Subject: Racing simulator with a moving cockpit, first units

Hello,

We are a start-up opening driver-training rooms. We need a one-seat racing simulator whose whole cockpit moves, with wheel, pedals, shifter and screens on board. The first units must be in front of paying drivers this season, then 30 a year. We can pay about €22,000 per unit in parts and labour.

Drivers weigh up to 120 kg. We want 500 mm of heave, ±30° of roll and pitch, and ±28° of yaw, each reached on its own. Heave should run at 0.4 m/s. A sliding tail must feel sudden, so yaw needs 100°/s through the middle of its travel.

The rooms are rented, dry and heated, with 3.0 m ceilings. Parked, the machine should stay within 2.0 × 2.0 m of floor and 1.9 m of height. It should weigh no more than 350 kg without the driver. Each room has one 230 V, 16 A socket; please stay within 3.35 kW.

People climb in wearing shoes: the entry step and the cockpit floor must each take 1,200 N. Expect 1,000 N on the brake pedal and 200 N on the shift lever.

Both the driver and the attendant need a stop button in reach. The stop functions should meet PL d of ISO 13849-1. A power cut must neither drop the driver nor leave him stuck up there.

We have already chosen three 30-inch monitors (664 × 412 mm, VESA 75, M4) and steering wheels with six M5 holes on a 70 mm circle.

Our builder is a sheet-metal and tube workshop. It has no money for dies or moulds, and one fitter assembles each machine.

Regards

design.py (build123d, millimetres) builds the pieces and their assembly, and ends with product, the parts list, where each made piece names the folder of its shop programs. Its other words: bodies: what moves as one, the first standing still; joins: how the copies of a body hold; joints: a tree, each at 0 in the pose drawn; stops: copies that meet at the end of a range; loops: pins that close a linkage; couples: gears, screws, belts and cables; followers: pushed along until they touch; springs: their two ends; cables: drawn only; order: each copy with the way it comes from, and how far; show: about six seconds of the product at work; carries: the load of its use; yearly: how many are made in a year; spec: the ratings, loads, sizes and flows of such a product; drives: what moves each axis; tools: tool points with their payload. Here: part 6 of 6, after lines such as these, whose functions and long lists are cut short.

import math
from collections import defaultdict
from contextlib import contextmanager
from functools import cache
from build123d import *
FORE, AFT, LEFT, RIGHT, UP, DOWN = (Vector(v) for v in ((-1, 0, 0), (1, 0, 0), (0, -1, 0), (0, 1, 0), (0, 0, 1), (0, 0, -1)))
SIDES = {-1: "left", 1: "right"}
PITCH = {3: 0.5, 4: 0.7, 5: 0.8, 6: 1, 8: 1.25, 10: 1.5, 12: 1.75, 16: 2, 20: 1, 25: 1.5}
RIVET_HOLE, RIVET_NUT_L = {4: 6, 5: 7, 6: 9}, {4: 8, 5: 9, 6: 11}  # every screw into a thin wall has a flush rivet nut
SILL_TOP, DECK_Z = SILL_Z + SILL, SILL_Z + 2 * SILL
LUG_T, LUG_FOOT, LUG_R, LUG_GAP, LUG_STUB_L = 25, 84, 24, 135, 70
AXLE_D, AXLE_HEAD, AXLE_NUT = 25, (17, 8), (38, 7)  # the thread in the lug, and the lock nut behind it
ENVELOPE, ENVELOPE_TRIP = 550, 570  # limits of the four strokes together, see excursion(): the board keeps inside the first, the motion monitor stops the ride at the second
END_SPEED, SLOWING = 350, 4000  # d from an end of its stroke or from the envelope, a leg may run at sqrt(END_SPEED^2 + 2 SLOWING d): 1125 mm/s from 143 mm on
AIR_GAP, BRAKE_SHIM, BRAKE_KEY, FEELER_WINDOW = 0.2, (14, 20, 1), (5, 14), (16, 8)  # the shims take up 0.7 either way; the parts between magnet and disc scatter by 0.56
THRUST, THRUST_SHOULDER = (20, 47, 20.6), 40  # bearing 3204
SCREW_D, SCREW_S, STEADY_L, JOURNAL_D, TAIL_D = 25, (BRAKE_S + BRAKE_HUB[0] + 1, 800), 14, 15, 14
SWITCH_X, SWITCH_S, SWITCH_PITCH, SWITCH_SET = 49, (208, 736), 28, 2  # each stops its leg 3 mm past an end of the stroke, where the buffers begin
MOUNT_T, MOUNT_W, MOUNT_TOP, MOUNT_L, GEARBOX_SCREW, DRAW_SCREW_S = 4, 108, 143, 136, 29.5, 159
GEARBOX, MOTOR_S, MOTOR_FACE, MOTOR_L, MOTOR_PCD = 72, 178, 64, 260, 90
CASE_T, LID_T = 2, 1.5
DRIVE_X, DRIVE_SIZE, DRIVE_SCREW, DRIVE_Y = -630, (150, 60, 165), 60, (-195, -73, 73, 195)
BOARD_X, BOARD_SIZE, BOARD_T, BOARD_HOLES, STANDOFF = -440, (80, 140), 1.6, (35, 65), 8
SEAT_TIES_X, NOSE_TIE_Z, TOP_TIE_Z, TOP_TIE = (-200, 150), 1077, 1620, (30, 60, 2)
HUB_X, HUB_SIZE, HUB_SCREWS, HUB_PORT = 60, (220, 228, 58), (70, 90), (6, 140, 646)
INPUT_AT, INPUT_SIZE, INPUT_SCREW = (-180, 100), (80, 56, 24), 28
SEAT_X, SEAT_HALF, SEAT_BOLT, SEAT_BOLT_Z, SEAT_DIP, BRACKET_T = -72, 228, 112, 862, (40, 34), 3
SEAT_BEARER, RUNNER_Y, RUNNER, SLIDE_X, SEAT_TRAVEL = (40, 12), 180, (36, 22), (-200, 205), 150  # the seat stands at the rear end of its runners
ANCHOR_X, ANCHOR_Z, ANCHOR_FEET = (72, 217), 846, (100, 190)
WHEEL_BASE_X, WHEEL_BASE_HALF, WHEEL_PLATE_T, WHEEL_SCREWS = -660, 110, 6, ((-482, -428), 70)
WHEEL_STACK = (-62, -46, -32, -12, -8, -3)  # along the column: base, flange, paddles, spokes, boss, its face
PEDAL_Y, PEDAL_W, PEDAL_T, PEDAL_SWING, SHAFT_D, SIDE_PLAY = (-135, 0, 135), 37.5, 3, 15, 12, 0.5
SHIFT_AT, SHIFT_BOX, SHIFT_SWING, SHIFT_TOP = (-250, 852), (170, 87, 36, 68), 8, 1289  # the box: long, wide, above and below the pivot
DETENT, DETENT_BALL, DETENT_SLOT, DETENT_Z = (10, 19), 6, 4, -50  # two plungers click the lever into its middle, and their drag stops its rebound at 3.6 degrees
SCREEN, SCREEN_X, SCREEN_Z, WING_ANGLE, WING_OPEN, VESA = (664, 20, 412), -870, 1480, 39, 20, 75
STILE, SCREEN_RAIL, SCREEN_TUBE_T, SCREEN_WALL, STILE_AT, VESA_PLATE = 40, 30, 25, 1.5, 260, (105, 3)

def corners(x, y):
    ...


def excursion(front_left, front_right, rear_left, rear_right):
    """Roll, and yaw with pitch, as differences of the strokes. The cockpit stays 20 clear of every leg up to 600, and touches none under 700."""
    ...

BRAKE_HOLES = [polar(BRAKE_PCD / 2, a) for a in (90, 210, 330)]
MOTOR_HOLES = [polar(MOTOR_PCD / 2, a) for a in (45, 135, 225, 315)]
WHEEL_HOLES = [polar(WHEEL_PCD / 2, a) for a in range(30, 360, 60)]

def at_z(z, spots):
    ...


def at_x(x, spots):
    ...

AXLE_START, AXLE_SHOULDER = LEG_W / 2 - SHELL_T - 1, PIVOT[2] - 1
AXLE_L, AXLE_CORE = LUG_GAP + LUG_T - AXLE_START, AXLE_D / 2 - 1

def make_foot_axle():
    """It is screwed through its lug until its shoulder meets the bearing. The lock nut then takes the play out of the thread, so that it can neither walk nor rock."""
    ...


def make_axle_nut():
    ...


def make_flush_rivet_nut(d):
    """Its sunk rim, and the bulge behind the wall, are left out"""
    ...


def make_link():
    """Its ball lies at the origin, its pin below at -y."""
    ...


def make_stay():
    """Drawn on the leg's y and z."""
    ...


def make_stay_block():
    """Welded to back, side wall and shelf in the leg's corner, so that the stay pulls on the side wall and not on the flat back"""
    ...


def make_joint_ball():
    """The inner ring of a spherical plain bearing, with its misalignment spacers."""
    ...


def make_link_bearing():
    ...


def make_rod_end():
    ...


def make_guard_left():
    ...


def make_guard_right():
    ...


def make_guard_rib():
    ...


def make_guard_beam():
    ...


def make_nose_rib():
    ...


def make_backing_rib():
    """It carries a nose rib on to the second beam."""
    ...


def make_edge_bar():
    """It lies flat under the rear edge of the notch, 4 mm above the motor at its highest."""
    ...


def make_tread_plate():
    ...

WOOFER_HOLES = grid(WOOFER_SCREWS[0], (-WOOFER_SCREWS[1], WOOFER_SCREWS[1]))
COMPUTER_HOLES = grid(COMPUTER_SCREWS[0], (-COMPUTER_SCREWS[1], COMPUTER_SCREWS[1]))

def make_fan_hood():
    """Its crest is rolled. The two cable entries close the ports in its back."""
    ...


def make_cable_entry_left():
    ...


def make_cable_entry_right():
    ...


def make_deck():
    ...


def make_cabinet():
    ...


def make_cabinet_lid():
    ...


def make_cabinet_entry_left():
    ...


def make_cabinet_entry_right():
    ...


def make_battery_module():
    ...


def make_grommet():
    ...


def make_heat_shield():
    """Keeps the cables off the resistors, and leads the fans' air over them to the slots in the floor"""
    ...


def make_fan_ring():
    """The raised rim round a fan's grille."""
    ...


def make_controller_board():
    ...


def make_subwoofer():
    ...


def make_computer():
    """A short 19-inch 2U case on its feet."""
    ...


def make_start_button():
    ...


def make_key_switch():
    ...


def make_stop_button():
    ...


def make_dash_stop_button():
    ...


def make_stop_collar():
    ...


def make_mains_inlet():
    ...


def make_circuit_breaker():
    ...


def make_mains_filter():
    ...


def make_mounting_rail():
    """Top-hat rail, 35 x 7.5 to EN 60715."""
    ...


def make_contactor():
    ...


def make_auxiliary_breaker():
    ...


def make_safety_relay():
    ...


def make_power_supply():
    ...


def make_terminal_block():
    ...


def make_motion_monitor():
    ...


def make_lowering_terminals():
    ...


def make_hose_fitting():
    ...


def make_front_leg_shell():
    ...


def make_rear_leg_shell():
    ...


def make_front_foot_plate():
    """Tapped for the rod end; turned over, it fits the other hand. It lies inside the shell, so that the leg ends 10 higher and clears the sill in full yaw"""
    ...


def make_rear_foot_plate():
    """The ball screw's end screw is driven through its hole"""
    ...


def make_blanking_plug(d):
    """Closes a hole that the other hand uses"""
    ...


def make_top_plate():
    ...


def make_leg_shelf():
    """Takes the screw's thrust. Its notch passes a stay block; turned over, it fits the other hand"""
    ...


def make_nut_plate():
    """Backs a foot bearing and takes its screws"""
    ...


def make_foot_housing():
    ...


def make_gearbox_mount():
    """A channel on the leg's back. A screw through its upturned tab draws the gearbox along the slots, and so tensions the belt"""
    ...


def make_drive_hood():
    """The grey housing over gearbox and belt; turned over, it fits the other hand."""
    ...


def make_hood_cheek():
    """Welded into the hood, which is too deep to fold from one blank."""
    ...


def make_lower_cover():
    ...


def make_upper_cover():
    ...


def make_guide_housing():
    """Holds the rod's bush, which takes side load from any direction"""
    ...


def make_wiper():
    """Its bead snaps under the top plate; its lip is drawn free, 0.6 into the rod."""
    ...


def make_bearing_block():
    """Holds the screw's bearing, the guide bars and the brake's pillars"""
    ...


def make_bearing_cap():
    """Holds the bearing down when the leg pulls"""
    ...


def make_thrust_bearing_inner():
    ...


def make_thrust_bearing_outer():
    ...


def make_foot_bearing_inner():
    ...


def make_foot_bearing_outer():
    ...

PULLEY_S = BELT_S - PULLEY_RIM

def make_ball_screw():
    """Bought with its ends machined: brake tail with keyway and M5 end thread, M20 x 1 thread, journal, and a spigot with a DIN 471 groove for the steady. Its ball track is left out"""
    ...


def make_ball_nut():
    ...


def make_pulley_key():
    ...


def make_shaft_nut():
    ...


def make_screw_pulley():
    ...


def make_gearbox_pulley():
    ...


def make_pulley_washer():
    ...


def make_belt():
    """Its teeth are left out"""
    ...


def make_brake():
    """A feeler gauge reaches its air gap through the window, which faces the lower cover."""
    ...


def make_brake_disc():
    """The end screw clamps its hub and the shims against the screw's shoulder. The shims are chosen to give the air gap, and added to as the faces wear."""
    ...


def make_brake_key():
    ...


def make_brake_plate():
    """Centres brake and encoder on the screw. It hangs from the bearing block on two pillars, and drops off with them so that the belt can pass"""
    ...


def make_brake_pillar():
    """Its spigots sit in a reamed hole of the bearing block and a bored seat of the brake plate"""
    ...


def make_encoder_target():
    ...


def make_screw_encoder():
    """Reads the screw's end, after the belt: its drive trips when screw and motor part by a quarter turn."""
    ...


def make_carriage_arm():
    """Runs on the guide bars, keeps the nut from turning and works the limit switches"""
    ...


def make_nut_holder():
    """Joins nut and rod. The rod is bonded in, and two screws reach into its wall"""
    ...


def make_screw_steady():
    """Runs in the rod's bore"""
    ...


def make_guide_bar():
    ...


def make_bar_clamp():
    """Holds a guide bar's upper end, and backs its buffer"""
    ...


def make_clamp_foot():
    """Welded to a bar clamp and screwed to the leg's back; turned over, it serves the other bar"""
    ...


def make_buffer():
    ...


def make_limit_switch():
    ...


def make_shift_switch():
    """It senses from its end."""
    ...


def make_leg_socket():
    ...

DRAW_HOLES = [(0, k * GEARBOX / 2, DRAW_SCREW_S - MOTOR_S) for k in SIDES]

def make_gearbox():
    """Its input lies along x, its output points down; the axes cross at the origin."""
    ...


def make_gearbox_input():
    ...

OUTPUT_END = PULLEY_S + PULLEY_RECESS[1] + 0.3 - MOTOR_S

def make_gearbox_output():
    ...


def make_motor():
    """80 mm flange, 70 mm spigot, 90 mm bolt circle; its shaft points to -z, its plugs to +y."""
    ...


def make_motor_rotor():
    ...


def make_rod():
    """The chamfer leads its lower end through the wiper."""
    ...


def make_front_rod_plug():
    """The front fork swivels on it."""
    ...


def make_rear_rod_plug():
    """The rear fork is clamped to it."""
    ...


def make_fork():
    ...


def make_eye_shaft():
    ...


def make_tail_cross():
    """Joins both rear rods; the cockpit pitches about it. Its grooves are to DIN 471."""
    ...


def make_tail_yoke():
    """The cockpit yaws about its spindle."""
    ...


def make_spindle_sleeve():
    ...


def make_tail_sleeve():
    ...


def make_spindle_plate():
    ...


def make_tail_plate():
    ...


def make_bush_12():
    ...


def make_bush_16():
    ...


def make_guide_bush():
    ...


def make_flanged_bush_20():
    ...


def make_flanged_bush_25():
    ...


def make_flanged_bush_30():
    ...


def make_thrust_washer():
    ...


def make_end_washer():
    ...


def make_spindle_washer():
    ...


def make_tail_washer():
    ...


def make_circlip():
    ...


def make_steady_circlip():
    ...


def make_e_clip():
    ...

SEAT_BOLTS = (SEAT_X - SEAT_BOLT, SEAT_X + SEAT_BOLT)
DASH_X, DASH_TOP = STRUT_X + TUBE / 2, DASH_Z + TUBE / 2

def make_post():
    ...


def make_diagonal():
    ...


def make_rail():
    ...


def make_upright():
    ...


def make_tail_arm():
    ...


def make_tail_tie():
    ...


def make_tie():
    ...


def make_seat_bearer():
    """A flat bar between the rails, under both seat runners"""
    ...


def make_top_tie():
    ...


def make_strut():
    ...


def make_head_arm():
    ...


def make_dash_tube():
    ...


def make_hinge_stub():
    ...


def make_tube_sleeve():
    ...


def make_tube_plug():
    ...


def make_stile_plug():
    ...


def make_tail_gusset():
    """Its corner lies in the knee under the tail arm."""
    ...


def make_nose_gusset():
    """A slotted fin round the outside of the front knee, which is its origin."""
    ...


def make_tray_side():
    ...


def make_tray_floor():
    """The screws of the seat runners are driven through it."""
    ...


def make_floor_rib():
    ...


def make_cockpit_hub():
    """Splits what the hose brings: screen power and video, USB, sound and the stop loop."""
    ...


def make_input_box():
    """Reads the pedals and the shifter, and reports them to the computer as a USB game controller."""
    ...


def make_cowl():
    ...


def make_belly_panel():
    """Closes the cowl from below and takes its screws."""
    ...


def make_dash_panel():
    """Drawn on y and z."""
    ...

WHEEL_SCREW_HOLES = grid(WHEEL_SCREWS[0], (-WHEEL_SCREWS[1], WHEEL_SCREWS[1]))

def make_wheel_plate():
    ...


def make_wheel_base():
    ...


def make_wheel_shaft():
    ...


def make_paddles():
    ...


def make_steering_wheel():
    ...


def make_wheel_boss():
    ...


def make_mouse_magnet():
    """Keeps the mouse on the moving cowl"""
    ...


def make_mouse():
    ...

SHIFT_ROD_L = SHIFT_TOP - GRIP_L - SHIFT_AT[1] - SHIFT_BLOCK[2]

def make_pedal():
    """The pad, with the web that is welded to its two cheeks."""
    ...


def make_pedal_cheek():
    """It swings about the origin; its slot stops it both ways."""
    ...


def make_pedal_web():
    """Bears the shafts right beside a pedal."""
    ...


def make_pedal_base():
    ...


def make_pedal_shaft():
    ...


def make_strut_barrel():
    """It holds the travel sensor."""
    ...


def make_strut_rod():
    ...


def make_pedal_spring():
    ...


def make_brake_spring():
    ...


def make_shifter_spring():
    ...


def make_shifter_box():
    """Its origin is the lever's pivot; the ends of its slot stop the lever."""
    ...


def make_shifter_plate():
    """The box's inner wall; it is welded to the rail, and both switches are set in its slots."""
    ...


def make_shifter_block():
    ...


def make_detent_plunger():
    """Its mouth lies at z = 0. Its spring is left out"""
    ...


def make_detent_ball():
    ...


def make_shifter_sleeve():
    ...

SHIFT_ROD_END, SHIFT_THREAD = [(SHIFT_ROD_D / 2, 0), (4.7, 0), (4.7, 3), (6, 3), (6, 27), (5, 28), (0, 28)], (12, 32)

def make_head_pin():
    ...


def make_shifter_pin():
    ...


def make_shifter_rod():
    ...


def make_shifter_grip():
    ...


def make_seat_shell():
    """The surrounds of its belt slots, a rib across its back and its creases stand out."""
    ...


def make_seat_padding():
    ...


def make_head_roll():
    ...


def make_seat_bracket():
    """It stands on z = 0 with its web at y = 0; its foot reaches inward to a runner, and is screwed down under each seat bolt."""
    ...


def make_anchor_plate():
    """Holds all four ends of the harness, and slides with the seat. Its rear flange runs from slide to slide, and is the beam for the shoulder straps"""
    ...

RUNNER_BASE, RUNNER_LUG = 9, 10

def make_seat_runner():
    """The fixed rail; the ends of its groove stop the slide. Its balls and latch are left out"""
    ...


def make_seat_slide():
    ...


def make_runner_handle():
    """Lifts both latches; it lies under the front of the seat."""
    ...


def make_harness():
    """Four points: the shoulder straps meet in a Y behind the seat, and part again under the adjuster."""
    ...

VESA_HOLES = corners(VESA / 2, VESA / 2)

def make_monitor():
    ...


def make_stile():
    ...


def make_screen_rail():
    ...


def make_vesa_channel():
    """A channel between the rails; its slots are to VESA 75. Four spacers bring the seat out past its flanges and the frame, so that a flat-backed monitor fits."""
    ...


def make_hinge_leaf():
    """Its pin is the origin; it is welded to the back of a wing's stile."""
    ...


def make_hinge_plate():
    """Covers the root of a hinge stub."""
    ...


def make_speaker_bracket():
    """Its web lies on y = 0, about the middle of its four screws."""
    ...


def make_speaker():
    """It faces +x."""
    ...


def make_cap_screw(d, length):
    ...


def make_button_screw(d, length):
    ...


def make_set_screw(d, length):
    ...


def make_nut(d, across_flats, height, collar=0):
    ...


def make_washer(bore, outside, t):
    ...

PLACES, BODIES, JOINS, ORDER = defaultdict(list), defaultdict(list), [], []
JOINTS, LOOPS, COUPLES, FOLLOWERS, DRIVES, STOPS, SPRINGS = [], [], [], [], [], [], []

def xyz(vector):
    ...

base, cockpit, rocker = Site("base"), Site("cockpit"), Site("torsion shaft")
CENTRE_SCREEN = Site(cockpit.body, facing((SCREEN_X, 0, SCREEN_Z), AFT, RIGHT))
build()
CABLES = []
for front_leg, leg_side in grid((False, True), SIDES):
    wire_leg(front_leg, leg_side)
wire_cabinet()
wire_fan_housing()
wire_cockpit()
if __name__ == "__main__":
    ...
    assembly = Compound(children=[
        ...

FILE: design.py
        *[at * make_heat_shield() for at in PLACES["Heat shield"]],  # Heat shield
        *[at * make_fan_ring() for at in PLACES["Fan ring"]],  # Fan ring
        *[at * make_controller_board() for at in PLACES["Controller board"]],  # Controller board
        *[at * make_cable_entry_left() for at in PLACES["Cable entry left"]],  # Cable entry left
        *[at * make_cable_entry_right() for at in PLACES["Cable entry right"]],  # Cable entry right
        *[at * make_deck() for at in PLACES["Deck"]],  # Deck
        *[at * make_subwoofer() for at in PLACES["Subwoofer"]],  # Subwoofer
        *[at * make_cabinet() for at in PLACES["Cabinet"]],  # Cabinet
        *[at * make_computer() for at in PLACES["Computer"]],  # Computer
        *[at * make_mains_filter() for at in PLACES["Mains filter"]],  # Mains filter
        *[at * make_mounting_rail() for at in PLACES["Mounting rail"]],  # Mounting rail
        *[at * make_contactor() for at in PLACES["Contactor"]],  # Contactor
        *[at * make_auxiliary_breaker() for at in PLACES["Auxiliary breaker"]],  # Auxiliary breaker
        *[at * make_safety_relay() for at in PLACES["Safety relay"]],  # Safety relay
        *[at * make_power_supply() for at in PLACES["Power supply"]],  # Power supply
        *[at * make_terminal_block() for at in PLACES["Terminal block"]],  # Terminal block
        *[at * make_motion_monitor() for at in PLACES["Motion monitor"]],  # Motion monitor
        *[at * make_lowering_terminals() for at in PLACES["Lowering terminals"]],  # Lowering terminals
        *[at * make_battery_module() for at in PLACES["Battery module"]],  # Battery module
        *[at * make_cabinet_entry_left() for at in PLACES["Cabinet entry left"]],  # Cabinet entry left
        *[at * make_cabinet_entry_right() for at in PLACES["Cabinet entry right"]],  # Cabinet entry right
        *[at * make_mains_inlet() for at in PLACES["Mains inlet"]],  # Mains inlet
        *[at * make_circuit_breaker() for at in PLACES["Circuit breaker"]],  # Circuit breaker
        *[at * make_grommet() for at in PLACES["Grommet"]],  # Grommet
        *[at * make_stop_collar() for at in PLACES["Stop collar"]],  # Stop collar
        *[at * make_stop_button() for at in PLACES["Stop button"]],  # Stop button
        *[at * make_nut(22, 27, 6) for at in PLACES["Button nut"]],  # Button nut
        *[at * make_start_button() for at in PLACES["Start button"]],  # Start button
        *[at * make_cabinet_lid() for at in PLACES["Cabinet lid"]],  # Cabinet lid
        *[at * make_fan_hood() for at in PLACES["Fan hood"]],  # Fan hood
        *[at * make_rear_leg_shell() for at in PLACES["Rear leg shell"]],  # Rear leg shell
        *[at * make_leg_shelf() for at in PLACES["Leg shelf"]],  # Leg shelf
        *[at * make_nut_plate() for at in PLACES["Nut plate"]],  # Nut plate
        *[at * make_rear_foot_plate() for at in PLACES["Rear foot plate"]],  # Rear foot plate
        *[at * make_gearbox_mount() for at in PLACES["Gearbox mount"]],  # Gearbox mount
        *[at * make_top_plate() for at in PLACES["Top plate"]],  # Top plate
        *[at * make_blanking_plug(12) for at in PLACES["Blanking plug"]],  # Blanking plug
        *[at * make_blanking_plug(4) for at in PLACES["Small blanking plug"]],  # Small blanking plug
        *[at * make_wiper() for at in PLACES["Wiper"]],  # Wiper
        *[at * make_guide_housing() for at in PLACES["Guide housing"]],  # Guide housing
        *[at * make_guide_bush() for at in PLACES["Guide bush"]],  # Guide bush
        *[at * make_limit_switch() for at in PLACES["Limit switch"]],  # Limit switch
        *[at * make_leg_socket() for at in PLACES["Leg socket"]],  # Leg socket
        *[at * make_nut(16, 24, 8) for at in PLACES["Socket nut"]],  # Socket nut
        *[at * make_bearing_block() for at in PLACES["Bearing block"]],  # Bearing block
        *[at * make_thrust_bearing_outer() for at in PLACES["Thrust bearing outer"]],  # Thrust bearing outer
        *[at * make_thrust_bearing_inner() for at in PLACES["Thrust bearing inner"]],  # Thrust bearing inner
        *[at * make_bearing_cap() for at in PLACES["Bearing cap"]],  # Bearing cap
        *[at * make_ball_screw() for at in PLACES["Ball screw"]],  # Ball screw
        *[at * make_ball_nut() for at in PLACES["Ball nut"]],  # Ball nut
        *[at * make_carriage_arm() for at in PLACES["Carriage arm"]],  # Carriage arm
        *[at * make_bush_16() for at in PLACES["Bush 16"]],  # Bush 16
        *[at * make_nut_holder() for at in PLACES["Nut holder"]],  # Nut holder
        *[at * make_screw_steady() for at in PLACES["Screw steady"]],  # Screw steady
        *[at * make_steady_circlip() for at in PLACES["Steady circlip"]],  # Steady circlip
        *[at * make_pulley_key() for at in PLACES["Pulley key"]],  # Pulley key
        *[at * make_screw_pulley() for at in PLACES["Screw pulley"]],  # Screw pulley
        *[at * make_shaft_nut() for at in PLACES["Shaft nut"]],  # Shaft nut
        *[at * make_buffer() for at in PLACES["Buffer"]],  # Buffer
        *[at * make_guide_bar() for at in PLACES["Guide bar"]],  # Guide bar
        *[at * make_clamp_foot() for at in PLACES["Clamp foot"]],  # Clamp foot
        *[at * make_bar_clamp() for at in PLACES["Bar clamp"]],  # Bar clamp
        *[at * make_rod() for at in PLACES["Rod"]],  # Rod
        *[at * make_rear_rod_plug() for at in PLACES["Rear rod plug"]],  # Rear rod plug
        *[at * make_fork() for at in PLACES["Fork"]],  # Fork
        *[at * make_end_washer() for at in PLACES["End washer"]],  # End washer
        *[at * make_gearbox_output() for at in PLACES["Gearbox output"]],  # Gearbox output
        *[at * make_gearbox_input() for at in PLACES["Gearbox input"]],  # Gearbox input
        *[at * make_gearbox() for at in PLACES["Gearbox"]],  # Gearbox
        *[at * make_gearbox_pulley() for at in PLACES["Gearbox pulley"]],  # Gearbox pulley
        *[at * make_pulley_washer() for at in PLACES["Pulley washer"]],  # Pulley washer
        *[at * make_belt() for at in PLACES["Belt"]],  # Belt
        *[at * make_motor() for at in PLACES["Motor"]],  # Motor
        *[at * make_motor_rotor() for at in PLACES["Motor rotor"]],  # Motor rotor
        *[at * make_drive_hood() for at in PLACES["Drive hood"]],  # Drive hood
        *[at * make_hood_cheek() for at in PLACES["Hood cheek"]],  # Hood cheek
        *[at * make_brake_plate() for at in PLACES["Brake plate"]],  # Brake plate
        *[at * make_brake() for at in PLACES["Brake"]],  # Brake
        *[at * make_brake_disc() for at in PLACES["Brake disc"]],  # Brake disc
        *[at * make_brake_key() for at in PLACES["Brake key"]],  # Brake key
        *[at * make_washer(*BRAKE_SHIM) for at in PLACES["Brake shim"]],  # Brake shim
        *[at * make_brake_pillar() for at in PLACES["Brake pillar"]],  # Brake pillar
        *[at * make_encoder_target() for at in PLACES["Encoder target"]],  # Encoder target
        *[at * make_screw_encoder() for at in PLACES["Screw encoder"]],  # Screw encoder
        *[at * make_foot_housing() for at in PLACES["Foot housing"]],  # Foot housing
        *[at * make_foot_bearing_outer() for at in PLACES["Foot bearing outer"]],  # Foot bearing outer
        *[at * make_foot_bearing_inner() for at in PLACES["Foot bearing inner"]],  # Foot bearing inner
        *[at * make_foot_axle() for at in PLACES["Foot axle"]],  # Foot axle
        *[at * make_axle_nut() for at in PLACES["Axle nut"]],  # Axle nut
        *[at * make_lower_cover() for at in PLACES["Lower cover"]],  # Lower cover

        *[at * make_upper_cover() for at in PLACES["Upper cover"]],  # Upper cover
        *[at * make_front_leg_shell() for at in PLACES["Front leg shell"]],  # Front leg shell
        *[at * make_stay_block() for at in PLACES["Stay block"]],  # Stay block
        *[at * make_front_foot_plate() for at in PLACES["Front foot plate"]],  # Front foot plate
        *[at * make_front_rod_plug() for at in PLACES["Front rod plug"]],  # Front rod plug
        *[at * make_thrust_washer() for at in PLACES["Thrust washer"]],  # Thrust washer
        *[at * make_rod_end() for at in PLACES["Rod end"]],  # Rod end
        *[at * make_joint_ball() for at in PLACES["Rod end ball"]],  # Rod end ball
        *[at * make_stay() for at in PLACES["Stay"]],  # Stay
        *[at * make_link() for at in PLACES["Link"]],  # Link
        *[at * make_link_bearing() for at in PLACES["Link bearing"]],  # Link bearing
        *[at * make_joint_ball() for at in PLACES["Link ball"]],  # Link ball
        *[at * make_guard_left() for at in PLACES["Guard left"]],  # Guard left
        *[at * make_tread_plate() for at in PLACES["Tread plate"]],  # Tread plate
        *[at * make_guard_right() for at in PLACES["Guard right"]],  # Guard right
        *[at * make_guard_rib() for at in PLACES["Guard rib"]],  # Guard rib
        *[at * make_guard_beam() for at in PLACES["Guard beam"]],  # Guard beam
        *[at * make_edge_bar() for at in PLACES["Edge bar"]],  # Edge bar
        *[at * make_nose_rib() for at in PLACES["Nose rib"]],  # Nose rib
        *[at * make_backing_rib() for at in PLACES["Backing rib"]],  # Backing rib
        *[at * make_hose_fitting() for at in PLACES["Hose fitting"]],  # Hose fitting
        *[at * make_nut(32, 40, 6) for at in PLACES["Fitting nut"]],  # Fitting nut
        *[at * make_rail() for at in PLACES["Rail"]],  # Rail
        *[at * make_diagonal() for at in PLACES["Diagonal"]],  # Diagonal
        *[at * make_post() for at in PLACES["Post"]],  # Post
        *[at * make_upright() for at in PLACES["Upright"]],  # Upright
        *[at * make_tail_arm() for at in PLACES["Tail arm"]],  # Tail arm
        *[at * make_strut() for at in PLACES["Strut"]],  # Strut
        *[at * make_head_arm() for at in PLACES["Head arm"]],  # Head arm
        *[at * make_tail_gusset() for at in PLACES["Tail gusset"]],  # Tail gusset
        *[at * make_nose_gusset() for at in PLACES["Nose gusset"]],  # Nose gusset
        *[at * make_hinge_stub() for at in PLACES["Hinge stub"]],  # Hinge stub
        *[at * make_tube_sleeve() for at in PLACES["Tube sleeve"]],  # Tube sleeve
        *[at * make_tray_side() for at in PLACES["Tray side"]],  # Tray side
        *[at * make_tie() for at in PLACES["Tie"]],  # Tie
        *[at * make_seat_bearer() for at in PLACES["Seat bearer"]],  # Seat bearer
        *[at * make_tail_tie() for at in PLACES["Tail tie"]],  # Tail tie
        *[at * make_top_tie() for at in PLACES["Top tie"]],  # Top tie
        *[at * make_dash_tube() for at in PLACES["Dash tube"]],  # Dash tube
        *[at * make_tray_floor() for at in PLACES["Tray floor"]],  # Tray floor
        *[at * make_floor_rib() for at in PLACES["Floor rib"]],  # Floor rib
        *[at * make_belly_panel() for at in PLACES["Belly panel"]],  # Belly panel
        *[at * make_wheel_plate() for at in PLACES["Wheel plate"]],  # Wheel plate
        *[at * make_shifter_plate() for at in PLACES["Shifter plate"]],  # Shifter plate
        *[at * make_shifter_box() for at in PLACES["Shifter box"]],  # Shifter box
        *[at * make_stile() for at in PLACES["Stile"]],  # Stile
        *[at * make_screen_rail() for at in PLACES["Screen rail"]],  # Screen rail
        *[at * make_vesa_channel() for at in PLACES["VESA channel"]],  # VESA channel
        *[at * make_tube_plug() for at in PLACES["Tube plug"]],  # Tube plug
        *[at * make_dash_panel() for at in PLACES["Dash panel"]],  # Dash panel
        *[at * make_dash_stop_button() for at in PLACES["Dash stop button"]],  # Dash stop button
        *[at * make_key_switch() for at in PLACES["Key switch"]],  # Key switch
        *[at * make_wheel_base() for at in PLACES["Wheel base"]],  # Wheel base
        *[at * make_wheel_shaft() for at in PLACES["Wheel shaft"]],  # Wheel shaft
        *[at * make_cowl() for at in PLACES["Cowl"]],  # Cowl
        *[at * make_mouse() for at in PLACES["Mouse"]],  # Mouse
        *[at * make_mouse_magnet() for at in PLACES["Mouse magnet"]],  # Mouse magnet
        *[at * make_paddles() for at in PLACES["Paddles"]],  # Paddles
        *[at * make_steering_wheel() for at in PLACES["Steering wheel"]],  # Steering wheel
        *[at * make_wheel_boss() for at in PLACES["Wheel boss"]],  # Wheel boss
        *[at * make_spindle_sleeve() for at in PLACES["Spindle sleeve"]],  # Spindle sleeve
        *[at * make_flanged_bush_20() for at in PLACES["Flanged bush 20"]],  # Flanged bush 20
        *[at * make_spindle_plate() for at in PLACES["Spindle plate"]],  # Spindle plate
        *[at * make_eye_shaft() for at in PLACES["Eye shaft"]],  # Eye shaft
        *[at * make_spindle_washer() for at in PLACES["Spindle washer"]],  # Spindle washer
        *[at * make_bush_12() for at in PLACES["Bush 12"]],  # Bush 12
        *[at * make_tail_yoke() for at in PLACES["Tail yoke"]],  # Tail yoke
        *[at * make_tail_sleeve() for at in PLACES["Tail sleeve"]],  # Tail sleeve
        *[at * make_tail_plate() for at in PLACES["Tail plate"]],  # Tail plate
        *[at * make_flanged_bush_25() for at in PLACES["Flanged bush 25"]],  # Flanged bush 25
        *[at * make_tail_washer() for at in PLACES["Tail washer"]],  # Tail washer
        *[at * make_flanged_bush_30() for at in PLACES["Flanged bush 30"]],  # Flanged bush 30
        *[at * make_tail_cross() for at in PLACES["Tail cross"]],  # Tail cross
        *[at * make_circlip() for at in PLACES["Circlip"]],  # Circlip
        *[at * make_cockpit_hub() for at in PLACES["Cockpit hub"]],  # Cockpit hub
        *[at * make_input_box() for at in PLACES["Input box"]],  # Input box
        *[at * make_pedal_base() for at in PLACES["Pedal base"]],  # Pedal base
        *[at * make_pedal_web() for at in PLACES["Pedal web"]],  # Pedal web
        *[at * make_pedal() for at in PLACES["Pedal"]],  # Pedal
        *[at * make_pedal_cheek() for at in PLACES["Pedal cheek"]],  # Pedal cheek
        *[at * make_pedal_shaft() for at in PLACES["Pedal shaft"]],  # Pedal shaft
        *[at * make_e_clip() for at in PLACES["E-clip"]],  # E-clip
        *[at * make_strut_barrel() for at in PLACES["Strut barrel"]],  # Strut barrel
        *[at * make_pedal_spring() for at in PLACES["Pedal spring"]],  # Pedal spring
        *[at * make_strut_rod() for at in PLACES["Strut rod"]],  # Strut rod
        *[at * make_head_pin() for at in PLACES["Head pin"]],  # Head pin
        *[at * make_brake_spring() for at in PLACES["Brake spring"]],  # Brake spring
        *[at * make_shift_switch() for at in PLACES["Shift switch"]],  # Shift switch
        *[at * make_shifter_block() for at in PLACES["Shifter block"]],  # Shifter block
        *[at * make_detent_plunger() for at in PLACES["Detent plunger"]],  # Detent plunger
        *[at * make_detent_ball() for at in PLACES["Detent ball"]],  # Detent ball
        *[at * make_shifter_sleeve() for at in PLACES["Shifter sleeve"]],  # Shifter sleeve
        *[at * make_shifter_pin() for at in PLACES["Shifter pin"]],  # Shifter pin
        *[at * make_shifter_rod() for at in PLACES["Shifter rod"]],  # Shifter rod
        *[at * make_shifter_grip() for at in PLACES["Shifter grip"]],  # Shifter grip
        *[at * make_shifter_spring() for at in PLACES["Shifter spring"]],  # Shifter spring
        *[at * make_seat_shell() for at in PLACES["Seat shell"]],  # Seat shell
        *[at * make_seat_padding() for at in PLACES["Seat padding"]],  # Seat padding
        *[at * make_head_roll() for at in PLACES["Head roll"]],  # Head roll
        *[at * make_seat_bracket() for at in PLACES["Seat bracket"]],  # Seat bracket
        *[at * make_seat_runner() for at in PLACES["Seat runner"]],  # Seat runner
        *[at * make_seat_slide() for at in PLACES["Seat slide"]],  # Seat slide
        *[at * make_runner_handle() for at in PLACES["Runner handle"]],  # Runner handle
        *[at * make_anchor_plate() for at in PLACES["Anchor plate"]],  # Anchor plate
        *[at * make_nut(8, 14, 6.5) for at in PLACES["Weld nut M8"]],  # Weld nut M8
        *[at * make_harness() for at in PLACES["Harness"]],  # Harness
        *[at * make_stile_plug() for at in PLACES["Stile plug"]],  # Stile plug
        *[at * make_monitor() for at in PLACES["Monitor"]],  # Monitor
        *[at * make_washer(4.3, 12, SCREEN_TUBE_T) for at in PLACES["Monitor spacer"]],  # Monitor spacer
        *[at * make_hinge_leaf() for at in PLACES["Hinge leaf"]],  # Hinge leaf
        *[at * make_hinge_plate() for at in PLACES["Hinge plate"]],  # Hinge plate
        *[at * make_speaker_bracket() for at in PLACES["Speaker bracket"]],  # Speaker bracket
        *[at * make_speaker() for at in PLACES["Speaker"]],  # Speaker
        *[at * make_button_screw(10, 20) for at in PLACES["Button screw M10x20"]],  # Button screw M10x20
        *[at * make_button_screw(4, 10) for at in PLACES["Button screw M4x10"]],  # Button screw M4x10
        *[at * make_button_screw(4, 12) for at in PLACES["Button screw M4x12"]],  # Button screw M4x12
        *[at * make_button_screw(4, 20) for at in PLACES["Button screw M4x20"]],  # Button screw M4x20
        *[at * make_button_screw(4, 35) for at in PLACES["Button screw M4x35"]],  # Button screw M4x35
        *[at * make_button_screw(5, 10) for at in PLACES["Button screw M5x10"]],  # Button screw M5x10
        *[at * make_button_screw(5, 12) for at in PLACES["Button screw M5x12"]],  # Button screw M5x12
        *[at * make_button_screw(5, 16) for at in PLACES["Button screw M5x16"]],  # Button screw M5x16
        *[at * make_button_screw(5, 20) for at in PLACES["Button screw M5x20"]],  # Button screw M5x20
        *[at * make_button_screw(5, 25) for at in PLACES["Button screw M5x25"]],  # Button screw M5x25
        *[at * make_button_screw(5, 40) for at in PLACES["Button screw M5x40"]],  # Button screw M5x40
        *[at * make_button_screw(6, 10) for at in PLACES["Button screw M6x10"]],  # Button screw M6x10
        *[at * make_button_screw(6, 12) for at in PLACES["Button screw M6x12"]],  # Button screw M6x12
        *[at * make_button_screw(6, 16) for at in PLACES["Button screw M6x16"]],  # Button screw M6x16
        *[at * make_button_screw(6, 20) for at in PLACES["Button screw M6x20"]],  # Button screw M6x20
        *[at * make_button_screw(8, 16) for at in PLACES["Button screw M8x16"]],  # Button screw M8x16
        *[at * make_button_screw(8, 20) for at in PLACES["Button screw M8x20"]],  # Button screw M8x20
        *[at * make_cap_screw(10, 20) for at in PLACES["Cap screw M10x20"]],  # Cap screw M10x20
        *[at * make_cap_screw(12, 20) for at in PLACES["Cap screw M12x20"]],  # Cap screw M12x20
        *[at * make_cap_screw(3, 6) for at in PLACES["Cap screw M3x6"]],  # Cap screw M3x6
        *[at * make_cap_screw(4, 50) for at in PLACES["Cap screw M4x50"]],  # Cap screw M4x50
        *[at * make_cap_screw(5, 60) for at in PLACES["Cap screw M5x60"]],  # Cap screw M5x60
        *[at * make_cap_screw(6, 16) for at in PLACES["Cap screw M6x16"]],  # Cap screw M6x16
        *[at * make_cap_screw(6, 35) for at in PLACES["Cap screw M6x35"]],  # Cap screw M6x35
        *[at * make_cap_screw(8, 110) for at in PLACES["Cap screw M8x110"]],  # Cap screw M8x110
        *[at * make_cap_screw(8, 60) for at in PLACES["Cap screw M8x60"]],  # Cap screw M8x60
        *[at * make_flush_rivet_nut(4) for at in PLACES["Flush rivet nut M4"]],  # Flush rivet nut M4
        *[at * make_flush_rivet_nut(5) for at in PLACES["Flush rivet nut M5"]],  # Flush rivet nut M5
        *[at * make_flush_rivet_nut(6) for at in PLACES["Flush rivet nut M6"]],  # Flush rivet nut M6
        *[at * make_washer(4.3, 12, 1) for at in PLACES["Large washer M4"]],  # Large washer M4
        *[at * make_nut(4, 7, 3.2, 1.8) for at in PLACES["Lock nut M4"]],  # Lock nut M4
        *[at * make_nut(5, 8, 4.7, 1.5) for at in PLACES["Lock nut M5"]],  # Lock nut M5
        *[at * make_nut(8, 13, 6.8, 2.4) for at in PLACES["Lock nut M8"]],  # Lock nut M8
        *[at * make_nut(12, 18, 10.8) for at in PLACES["Nut M12"]],  # Nut M12
        *[at * make_nut(6, 10, 5.2) for at in PLACES["Nut M6"]],  # Nut M6
        *[at * make_set_screw(5, 10) for at in PLACES["Set screw M5x10"]],  # Set screw M5x10
        *[at * make_set_screw(6, 10) for at in PLACES["Set screw M6x10"]],  # Set screw M6x10
        *[at * make_washer(3, 4.2, STANDOFF) for at in PLACES["Standoff M3x8"]],  # Standoff M3x8
        *[at * make_nut(12, 18, 6) for at in PLACES["Thin nut M12"]],  # Thin nut M12
        *[at * make_nut(16, 24, 8) for at in PLACES["Thin nut M16"]],  # Thin nut M16
        *[at * make_washer(8.4, 16, 1.6) for at in PLACES["Washer M8"]],  # Washer M8
    ])

RED, BLACK, GREY, BRIGHT = "#c8171c paint", "#1d1e21 paint", "#55585c paint", "zinc steel"
STEEL, SHEET, BAR, ALUMINIUM = "mild steel S235", "steel DC01", "structural steel S355", "aluminium 6061-T6"


def made(material, finish, *names):
    return {name: {"folder": name.lower().replace(" ", "_"), "material": material, "finish": finish} for name in names}


def bought(what, material, finish, grams=None, threads=(), **more):
    return {"bought": what, "material": material, "finish": finish, **({"grams": grams} if grams else {}), **({"threads": list(threads)} if threads else {}), **more}


def tapped(d, depth, way, spots, male=False, pitch=None):
    return [{"male": male, "d": d, "pitch": pitch or PITCH[d], "from": xyz(p), "to": xyz(Vector(p) + way * depth)} for p in spots]


def standard(norm, family, *sizes, finish=BRIGHT):
    return {f"{family} {size}": {"bought": f"{norm} {size}", "finish": finish} for size in sizes}


def sizes_of(family):
    return [name.split()[-1] for name in PLACES if name.startswith(family + " M")]


ORIGIN = [(0, 0, 0)]
MOTOR = "AC servo motor 1 kW 230 V, 3.2 N m at 3000 rpm, 6000 rpm at most, with batteryless multi-turn absolute encoder, 17 bit a turn, 4096 turns"
BEVEL_BOX = "spiral bevel gearbox 2:1, size 72, 30 N m, 6000 rpm, with motor flange and keyed output"
BALL_SCREW = "rolled ball screw 25 x 25 with flanged nut, ends machined"
BRAKE = "permanent-magnet power-off brake, 70 mm, 12 N m, 24 V 20 W, air gap 0.15 to 0.3"
FOOT_BEARING = "spherical plain bearing GE 20, 20 x 35 x 16, ISO 12240-1 series E, PTFE lined"
WHEEL_BASE = "force-feedback wheel base, servo motor 9 N m, 24 V 200 W"
BUCKET_SEAT = "composite bucket seat with padding, side mounts M8"
SEAT_RUNNERS = "pair of double-locking seat runners with release handle, 150 mm travel"
PLUNGER = "spring plunger M10 x 19 with 6 mm acetal ball, 45 N"
PEDAL_STRUT = "pedal strut with travel sensor 5 V"
ROD_END = "rod end M16, ISO 12240-4 series K, with two misalignment spacers"
BALL_JOINT = "spherical plain bearing 16 x 32 x 15, ISO 12240-1 series K, with two misalignment spacers"
BUTTON_THREAD = tapped(22, 14, DOWN, [(0, 0, -1)], True, 1)

PIECES = {
    **made(STEEL, RED, "Outer sill", "Inner sill left", "Inner sill right", "End sill", "Bridge", "Bridge cap", "Bearer", "Sill sleeve", "Lug stub", "Pivot lug", "Stud pad", "Front leg shell", "Rear leg shell",
           "Front foot plate", "Rear foot plate", "Top plate", "Leg shelf", "Nut plate", "Gearbox mount", "Stay block", "Torsion collar", "Crank", "Guard left", "Guard right"),
    **made(BAR, RED, "Torsion tube", "Guard rib", "Guard beam", "Nose rib", "Backing rib", "Edge bar"),
    **made(BAR, BLACK, "Tail tie", "Seat bracket", "Anchor plate"),
    **made(SHEET, RED, "Fan hood", "Deck", "Lower cover", "Upper cover", "Cowl"),
    **made(SHEET, GREY, "Drive hood", "Hood cheek"),
    **made(SHEET, "#34363a paint", "Fan chassis", "Fan ring", "Cabinet", "Cabinet lid"),
    **made(STEEL, BLACK, "Post", "Diagonal", "Rail", "Upright", "Tail arm", "Tie", "Seat bearer", "Top tie", "Strut", "Head arm", "Dash tube", "Hinge stub", "Tube sleeve",
           "Tail gusset", "Nose gusset", "Tray side", "Tray floor", "Floor rib", "Belly panel", "Dash panel", "Wheel plate", "Shifter box", "Shifter plate", "Stile", "Screen rail", "VESA channel", "Hinge leaf",
           "Hinge plate", "Speaker bracket", "Pedal base", "Pedal web"),
    **made("aluminium 5052-H32", BLACK, "Floor pan"),
    **made(STEEL, "blackened steel", "Link"),
    **made("alloy steel 42CrMo4", "blackened steel", "Shifter rod"),
    **made(STEEL, BRIGHT, "Stay", "Bearing cap", "Brake pillar", "Carriage arm", "Bar clamp", "Clamp foot", "Spindle plate", "Tail plate", "End washer", "Spindle washer", "Tail washer", "Pedal", "Pedal cheek", "Pedal shaft"),
    **made(BAR, BRIGHT, "Fork", "Nut holder", "Spindle sleeve", "Tail sleeve"),
    **made(BAR, BRIGHT, "Ball stud", "Sill stud"),  # plated with its stay; on a sill or crank it is masked in the powder coat and greased
    **made(BAR, "chrome", "Rod", "Front rod plug", "Rear rod plug"),
    **made("alloy steel 42CrMo4", BRIGHT, "Foot axle", "Head pin", "Shifter pin", "Eye shaft", "Tail cross", "Tail yoke"),
    **made("hardened shaft steel", "steel", "Guide bar"),
    **made(ALUMINIUM, "aluminium", "Bearing block", "Brake plate", "Guide housing", "Foot housing", "Wheel boss", "Shifter block"),
    **made("aluminium 5052-H32", "aluminium", "Tread plate", "Heat shield"),
    **made("phosphor bronze", "bronze", "Saddle"),
    **made("acetal (POM)", "black plastic", "Screw steady", "Shifter grip"),
    **made("spring steel", BRIGHT, "Pedal spring", "Brake spring", "Shifter spring"),
    **made("FR4", "green", "Controller board"),
    "Motor": bought(MOTOR, "aluminium", "#26282b paint", 3100),
    "Motor rotor": bought(MOTOR, "steel", "steel", 1100),
    "Gearbox": bought(BEVEL_BOX, "aluminium", "aluminium", 750, tapped(6, 12, UP, at_z(MOUNT_TOP - MOTOR_S, corners(GEARBOX_SCREW, GEARBOX_SCREW))) + tapped(6, 8, FORE, at_x(MOTOR_FACE, MOTOR_HOLES))
                      + tapped(6, 8, RIGHT, DRAW_HOLES[:1]) + tapped(6, 8, LEFT, DRAW_HOLES[1:])),
    "Gearbox input": bought(BEVEL_BOX, "steel", "steel", 190),
    "Gearbox output": bought(BEVEL_BOX, "steel", "steel", 220, tapped(5, 13, UP, [(0, 0, OUTPUT_END)])),
    "Ball screw": bought(BALL_SCREW, "steel", "steel", 2500, tapped(THRUST[0], 14, UP, [(0, 0, PULLEY_S - 12)], True) + tapped(5, 13, UP, [(0, 0, SCREW_S[0])])),
    "Ball nut": bought(BALL_SCREW, "steel", "steel", 560),
    "Shaft nut": bought("slotted lock nut KM4, M20 x 1", "steel", "steel", 20, tapped(THRUST[0], 6, UP, ORIGIN)),
    "Axle nut": bought("self-locking slotted nut M25 x 1.5, 38 x 7, sizes as KM5", "steel", BRIGHT, 30, tapped(AXLE_D, AXLE_NUT[1], UP, ORIGIN)),
    "Brake key": bought("parallel key DIN 6885 5 x 5 x 14", "steel", "steel"),
    "Brake shim": bought("pack of shim rings DIN 988 14 x 20, 1 thick, chosen from 0.3 to 1.7 in steps of 0.05", "steel", "steel"),
    "Pulley key": bought("parallel key DIN 6885 6 x 6 x 25", "steel", "steel"),
    "Screw pulley": bought("timing pulley 8M, 26 teeth, 20 wide, two rims, bore 20 with keyway", "aluminium", "aluminium"),
    "Gearbox pulley": bought("timing pulley 8M, 26 teeth, 20 wide, one rim, bore 14 with keyway and recess", "aluminium", "aluminium"),
    "Pulley washer": bought("shaft end washer 5.5 x 18 x 2", "steel", BRIGHT),
    "Belt": bought("timing belt GT3 480-8MGT-20", "rubber", "black rubber"),
    "Brake": bought(BRAKE, "steel", "blackened steel", 750, tapped(5, 12, UP, at_z(0, BRAKE_HOLES))),
    "Brake disc": bought(BRAKE, "steel", "steel", 90),
    "Thrust bearing inner": bought("double-row angular contact ball bearing 3204-2RS", "steel", "steel", 55),
    "Thrust bearing outer": bought("double-row angular contact ball bearing 3204-2RS", "steel", "steel", 105),
    "Foot bearing inner": bought(FOOT_BEARING, "steel", "steel"),
    "Foot bearing outer": bought(FOOT_BEARING, "steel", "steel"),
    "Screw encoder": bought("read head of a bearingless inductive encoder, 22 mm, 5 V, 1024 lines", "aluminium", "black paint", 25),
    "Encoder target": bought("shaft-end target for an inductive encoder, 20 x 6", "steel", "steel"),
    "Large washer M4": bought("large washer ISO 7093, 4.3 x 12 x 1", "steel", BRIGHT),
    "Guide bush": bought("linear plain bush 35 x 39 x 30, PTFE on steel", "bronze", "bronze"),
    "Wiper": bought("snap-in rod wiper 35 x 45", "rubber NBR", "black rubber"),
    "Buffer": bought("polyurethane buffer 30 x 40, bore 16", "rubber", "#c9a227 rubber"),
    "Limit switch": bought("inductive proximity switch 24 V PNP, 8 mm range", "plastic", "#e0b400 plastic", 30, tapped(5, 10, UP, [(0, k * SWITCH_PITCH / 2, 0) for k in SIDES])),
    "Shift switch": bought("inductive proximity switch 5 to 24 V NPN, 4 mm range on all metals", "plastic", "#e0b400 plastic", 25, tapped(5, 10, UP, [(0, k * SWITCH_PITCH / 2, 0) for k in SIDES])),
    "Leg socket": bought("keyed panel socket M16 x 1.5, 12 poles", "brass", "nickel", 25, tapped(16, 12, DOWN, [(0, 0, -2)], True, 1.5)),
    "Socket nut": {"bought": "ISO4035 M16x1.5", "finish": "nickel"},
    "Rod end": bought(ROD_END, "steel", BRIGHT, 190, tapped(16, 40, UP, [(0, 0, 26)], True)),
    "Rod end ball": bought(ROD_END, "steel", "steel"),
    "Link bearing": bought(BALL_JOINT, "steel", "steel"),
    "Link ball": bought(BALL_JOINT, "steel", "steel"),
    "Bush 12": bought("plain bush 12 x 14 x 15, PTFE on steel", "bronze", "bronze"),
    "Bush 16": bought("plain bush 16 x 18 x 10, PTFE on steel", "bronze", "bronze"),
    "Flanged bush 20": bought("flanged plain bush 20 x 23 x 11.5, PTFE on steel", "bronze", "bronze"),
    "Flanged bush 25": bought("flanged plain bush 25 x 28 x 16.5, PTFE on steel", "bronze", "bronze"),
    "Flanged bush 30": bought("flanged plain bush 30 x 34 x 16, PTFE on steel", "bronze", "bronze"),
    "Thrust washer": bought("thrust washer 16 x 30 x 1.5, PTFE on steel", "bronze", "bronze"),
    "Circlip": bought("circlip DIN 471 30 x 1.5", "spring steel", "blackened steel", flexible=True),
    "Steady circlip": bought("circlip DIN 471 15 x 1", "spring steel", "blackened steel", flexible=True),
    "E-clip": {"bought": "DIN6799 9"},
    "Rivet nut": bought("rivet nut M12", "steel", BRIGHT, threads=tapped(12, 21.5, DOWN, [(0, 0, 20)])),
    **{f"Flush rivet nut M{d}": bought(f"flush rivet nut M{d}", "steel", BRIGHT, threads=tapped(d, length, DOWN, ORIGIN)) for d, length in RIVET_NUT_L.items()},
    "Levelling foot": bought("swivel levelling foot 56, stud M12", "plastic", "black plastic", 30),
    "Foot stud": bought("swivel levelling foot 56, stud M12", "steel", BRIGHT, 45, tapped(12, 43, UP, [(0, 0, 19)], True)),
    "Fan": bought("fan 120 x 38, 24 V 6 W", "plastic", "black plastic", 280),
    "Servo drive": bought("servo drive 230 V 1 kW, 5.5 A rated, 17 A peak, RS-485, safe torque off, 24 V control supply, 2 A brake output, dynamic-brake relay, second encoder and limit inputs, safe position telegram",
                          "aluminium", "#3a3c40 plastic", 1300, tapped(5, 10, UP, [(k * DRIVE_SCREW, 0, 0) for k in SIDES])),
    "Braking resistor": bought("braking resistor 80 ohm 400 W with thermal switch 180 C, 215 x 80 x 40", "aluminium", "aluminium", 1000),
    "Subwoofer": bought("active subwoofer with 5.1 amplifier, 230 V 160 W", "MDF", "#232427 plastic", 7000, tapped(6, 14, UP, at_z(0, WOOFER_HOLES))),
    "Computer": bought("computer, short 19-inch 2U case, 230 V 400 W", "steel", "#46494e paint", 6500, tapped(5, 12, UP, at_z(DECK_Z + CASE_T, COMPUTER_HOLES))),
    "Mains filter": bought("mains filter 250 V 16 A", "steel", "tin", 450, tapped(5, 10, UP, [(k * 40, 0, 0) for k in SIDES])),
    "Mains inlet": bought("snap-in mains inlet IEC 60320 C20 with cord lock, 250 V 16 A", "plastic", "black plastic", 20),
    "Cable strip": bought("cable clamp strip, six ways", "PA6", "black plastic"),
    "Cable entry left": bought("split cable entry frame, nine ways", "PA6", "black plastic"),
    "Cable entry right": bought("split cable entry frame, eleven ways", "PA6", "black plastic"),
    "Cabinet entry left": bought("split cable entry frame with strain relief, IP54, three ways", "PA6", "black plastic"),
    "Cabinet entry right": bought("split cable entry frame with strain relief, IP54, twelve ways", "PA6", "black plastic"),
    "Earth lug": bought("ring lug M6 for the earth wire", "copper", "tin"),
    "Toothed washer": bought("toothed lock washer DIN 6797 A 6.4", "spring steel", BRIGHT),
    "Grommet": bought("grommet 50 x 42", "rubber", "black rubber"),
    "Mounting rail": bought("top-hat rail 35 x 7.5", "steel", BRIGHT),
    "Circuit breaker": bought("snap-in two-pole rocker switch with thermal circuit breaker, 230 V 16 A", "plastic", "black plastic", 40),
    "Contactor": bought("contactor 25 A with two mirror contacts, coil 24 V", "plastic", "dark grey plastic", 380),
    "Auxiliary breaker": bought("two-pole miniature circuit breaker 230 V C 6 A", "plastic", "grey plastic", 220),
    "Safety relay": bought("two-channel safety relay 24 V with feedback loop, four contacts of 6 A", "plastic", "yellow plastic", 190),
    "Power supply": bought("rail power supply 230 V to 24 V 10 A", "aluminium", "aluminium", 1000),
    "Terminal block": bought("double-deck terminal block with earth terminals, 12 x 2.5 mm2", "plastic", "grey plastic", 120),
    "Motion monitor": bought(f"safe position and speed monitor 24 V, PL d, four axes, three relay outputs; set to an excursion of {ENVELOPE_TRIP} mm, {END_SPEED} mm/s at the ends and {SLOWING} mm/s2", "plastic", "yellow plastic", 300),
    "Battery module": bought("buffer module 24 V with sealed lead battery 1.3 Ah, float charger, deep-discharge cut-off and 10 A fuse", "plastic", "dark grey plastic", 1500),
    "Lowering terminals": bought("four disconnect terminals, each with a diode 3 A", "plastic", "grey plastic", 50),
    "Start button": bought("push button 22 mm, 24 V 6 A", "plastic", "#12a06a plastic", 35, BUTTON_THREAD),
    "Stop button": bought("emergency stop button 22 mm, 24 V, two break contacts", "plastic", "red plastic", 50, BUTTON_THREAD),
    "Dash stop button": bought("mushroom stop button 22 mm, 24 V, two break contacts", "plastic", "red plastic", 50, BUTTON_THREAD),
    "Key switch": bought("enable switch 22 mm, 24 V", "steel", "chrome", 50, BUTTON_THREAD),
    "Stop collar": bought("emergency stop backing disc", "plastic", "yellow plastic"),
    "Button nut": bought("ring nut M22 x 1", "plastic", "black plastic", threads=tapped(22, 6, UP, ORIGIN, pitch=1)),
    "Hose fitting": bought("conduit fitting M32 for 28 mm hose", "plastic", "black plastic", threads=tapped(32, 11, DOWN, [(0, 0, -1)], True, 1.5)),
    "Fitting nut": bought("lock nut M32 x 1.5", "plastic", "black plastic", threads=tapped(32, 6, UP, ORIGIN, pitch=1.5)),
    "Torsion plug": bought("ribbed plug for a 20 mm bore", "LDPE", "black plastic"),
    "Blanking plug": bought("snap-in blanking plug for a 13.5 mm hole", "LDPE", "#c8171c plastic"),
    "Small blanking plug": bought("snap-in blanking plug for a 4.5 mm hole", "LDPE", "#c8171c plastic"),
    "Tube plug": bought("ribbed plug for 40 x 40 tube", "LDPE", "black plastic"),
    "Stile plug": bought("ribbed plug for 40 x 25 tube", "LDPE", "black plastic"),
    "Cockpit hub": bought("distribution box for screens, USB and sound, 230 V, with 24 V 10 A supply", "aluminium", "black paint", 1800, tapped(5, 12, DOWN, at_z(0, corners(*HUB_SCREWS)))),
    "Input box": bought("USB game controller interface 5 V, four 12-bit analogue and eight switch inputs", "plastic", "black plastic", 70, tapped(4, 10, UP, [(k * INPUT_SCREW, 0, 0) for k in SIDES])),
    "Wheel base": bought(WHEEL_BASE, "plastic", "#1d1e21 plastic", 4000, tapped(6, 14, UP, at_z(DASH_TOP + WHEEL_PLATE_T, WHEEL_SCREW_HOLES))),
    "Wheel shaft": bought(WHEEL_BASE, "aluminium", "#1d1e21 paint", 600, tapped(5, 13, DOWN, at_z(WHEEL_STACK[2], WHEEL_HOLES))),
    "Paddles": bought("wireless shift paddle unit, PCD 70", "aluminium", "aluminium", 260),
    "Steering wheel": bought("steering wheel 304 mm, PCD 70", "aluminium", "#2a2c30 plastic", 950),
    "Mouse": bought("wireless mouse", "plastic", "#2a2c30 plastic", 100),
    "Mouse magnet": {"bought": "MAGNET 20x3"},
    "Strut barrel": bought(PEDAL_STRUT, "aluminium", "aluminium"),
    "Strut rod": bought(PEDAL_STRUT, "steel", "chrome"),
    "Seat shell": bought(BUCKET_SEAT, "glass-fibre composite", "#16171a plastic", 6000, [t for k in SIDES for t in tapped(8, 14, LEFT * k, [(x, k * SEAT_HALF, SEAT_BOLT_Z) for x in SEAT_BOLTS])]),
    "Seat padding": bought(BUCKET_SEAT, "foam", "#303238 fabric", 2400),
    "Head roll": bought(BUCKET_SEAT, "foam", "#303238 fabric", 150),
    "Seat runner": bought(SEAT_RUNNERS, "steel", BLACK, 650, tapped(8, RUNNER_BASE, UP, [(x, 0, 0) for x in SEAT_TIES_X])),
    "Seat slide": bought(SEAT_RUNNERS, "steel", BLACK, 550, tapped(8, RUNNER[1] - RUNNER_BASE, DOWN, [(x, 0, RUNNER[1]) for x in SEAT_BOLTS + ANCHOR_FEET])),
    "Runner handle": bought(SEAT_RUNNERS, "steel", BLACK),
    "Weld nut M8": bought("weld nut DIN 929 M8", "steel", BLACK, threads=tapped(8, 6.5, UP, ORIGIN)),
    "Detent plunger": bought(PLUNGER, "steel", "blackened steel", threads=tapped(*DETENT, DOWN, ORIGIN, True)),
    "Detent ball": bought(PLUNGER, "acetal (POM)", "white plastic"),
    "Shifter sleeve": bought("rubber sleeve 14 x 20 x 30", "rubber", "black rubber"),
    "Harness": bought("four-point harness of webbing, with bolt-in end plates", "fabric", "#c8323a fabric", 1100),
    "Monitor": bought("30-inch 16:10 narrow-bezel monitor, 664 x 412 outside, 230 V 50 W, VESA 75", "plastic", "#26282e plastic", 4900, tapped(4, 10, UP, at_z(-SCREEN[1], VESA_HOLES))),
    "Monitor spacer": bought("spacer 4.3 x 12 x 25", "aluminium", "black paint"),
    "Speaker": bought("satellite speaker 4 ohm 60 W", "plastic", "#232427 plastic", 700, tapped(6, 12, UP, ORIGIN)),
    **standard("ISO7380", "Button screw", *sizes_of("Button screw")),
    **standard("ISO7380", "Button screw", "M4x10", "M5x12", finish="blackened steel"),
    **standard("ISO4762", "Cap screw", *sizes_of("Cap screw")),
    **standard("ISO4762", "Cap screw", "M8x60", finish="blackened steel"),
    **standard("ISO4026", "Set screw", *sizes_of("Set screw")),
    **standard("ISO4032", "Nut", *sizes_of("Nut")),
    **standard("ISO4035", "Thin nut", *sizes_of("Thin nut")),
    **standard("ISO10511", "Lock nut", *sizes_of("Lock nut")),
    **standard("ISO7089", "Washer", *sizes_of("Washer")),
    **standard("STANDOFF", "Standoff", *sizes_of("Standoff")),
}
for name, threads in {
    "Shifter rod": tapped(SHIFT_THREAD[0], 25, UP, [(0, 0, SHIFT_ROD_L + 3)], True),
    "Shifter grip": tapped(*SHIFT_THREAD, UP, ORIGIN),
    "Foot axle": tapped(AXLE_D, AXLE_L - AXLE_SHOULDER, UP, [(0, 0, AXLE_SHOULDER)], True),
    "Pivot lug": tapped(AXLE_D, LUG_T, UP, ORIGIN),
}.items():
    PIECES[name]["threads"] = threads


def in_tree_order(joints):
    reached, ordered = {base.body}, []
    while len(ordered) < len(joints):
        ordered += [joint for joint in joints if joint["on"] in reached and joint["moves"] not in reached]
        reached |= {joint["moves"] for joint in ordered}
    return ordered

def drive(legs, seconds, steering=0, throttle=0, brake=0, shift=0):
    assert excursion(*legs) <= ENVELOPE
    strokes = dict(zip(("front left", "front right", "rear left", "rear right"), legs))
    return {"move": {**strokes, "steering": steering, "throttle pedal": throttle, "brake pedal": brake, "shift": shift * SHIFT_SWING}, "seconds": seconds}


product = {
    "name": "Four-leg racing motion simulator",
    "yearly": 30,
    "pieces": PIECES,
    "bodies": dict(BODIES),
    "joins": JOINS,
    "joints": in_tree_order(JOINTS),
    "loops": LOOPS,
    "couples": COUPLES,
    "followers": FOLLOWERS,
    "stops": STOPS,
    "springs": SPRINGS,
    "drives": DRIVES,
    "tools": [{"on": "Seat shell-1", "at": [60, 0, 1050], "payload_kg": 120}],
    "carries": [{"on": ["Seat shell-1"], "newtons": 1200}],
    "cables": CABLES,
    "order": ORDER,
    "show": [
        drive((250, 250, 215, 215), 1, shift=1),  # it rises to its working height
        drive((440, 440, 80, 80), 0.8, throttle=PEDAL_SWING),  # accelerating: nose up
        drive((80, 80, 360, 360), 1, brake=PEDAL_SWING, shift=-1),  # braking: nose down
        drive((470, 30, 215, 215), 1, steering=120),  # a left-hand bend: it rolls to the right
        drive((30, 470, 215, 215), 1.2, steering=-120, throttle=6),
        drive((230, 185, 480, 20), 0.7, steering=60, throttle=PEDAL_SWING),  # the tail steps out: yaw
        drive((185, 230, 20, 480), 0.9, steering=-60),
        drive((0, 0, 0, 0), 1),
    ],
    "spec": {
        "grams": 350000, "volts": 230, "watts": 3350, "mates": [["VESA channel-1", "VESA 75"], ["Steering wheel-1", "PCD 70"]],
        "loads": [{"joint": "brake pedal", "newtons": 1000}, {"joint": "shift", "newtons": 200}, *({"on": step, "newtons": 1200, "way": [0, 0, -1]} for step in ("Tread plate-1", "Tray floor-1"))],
    },
}
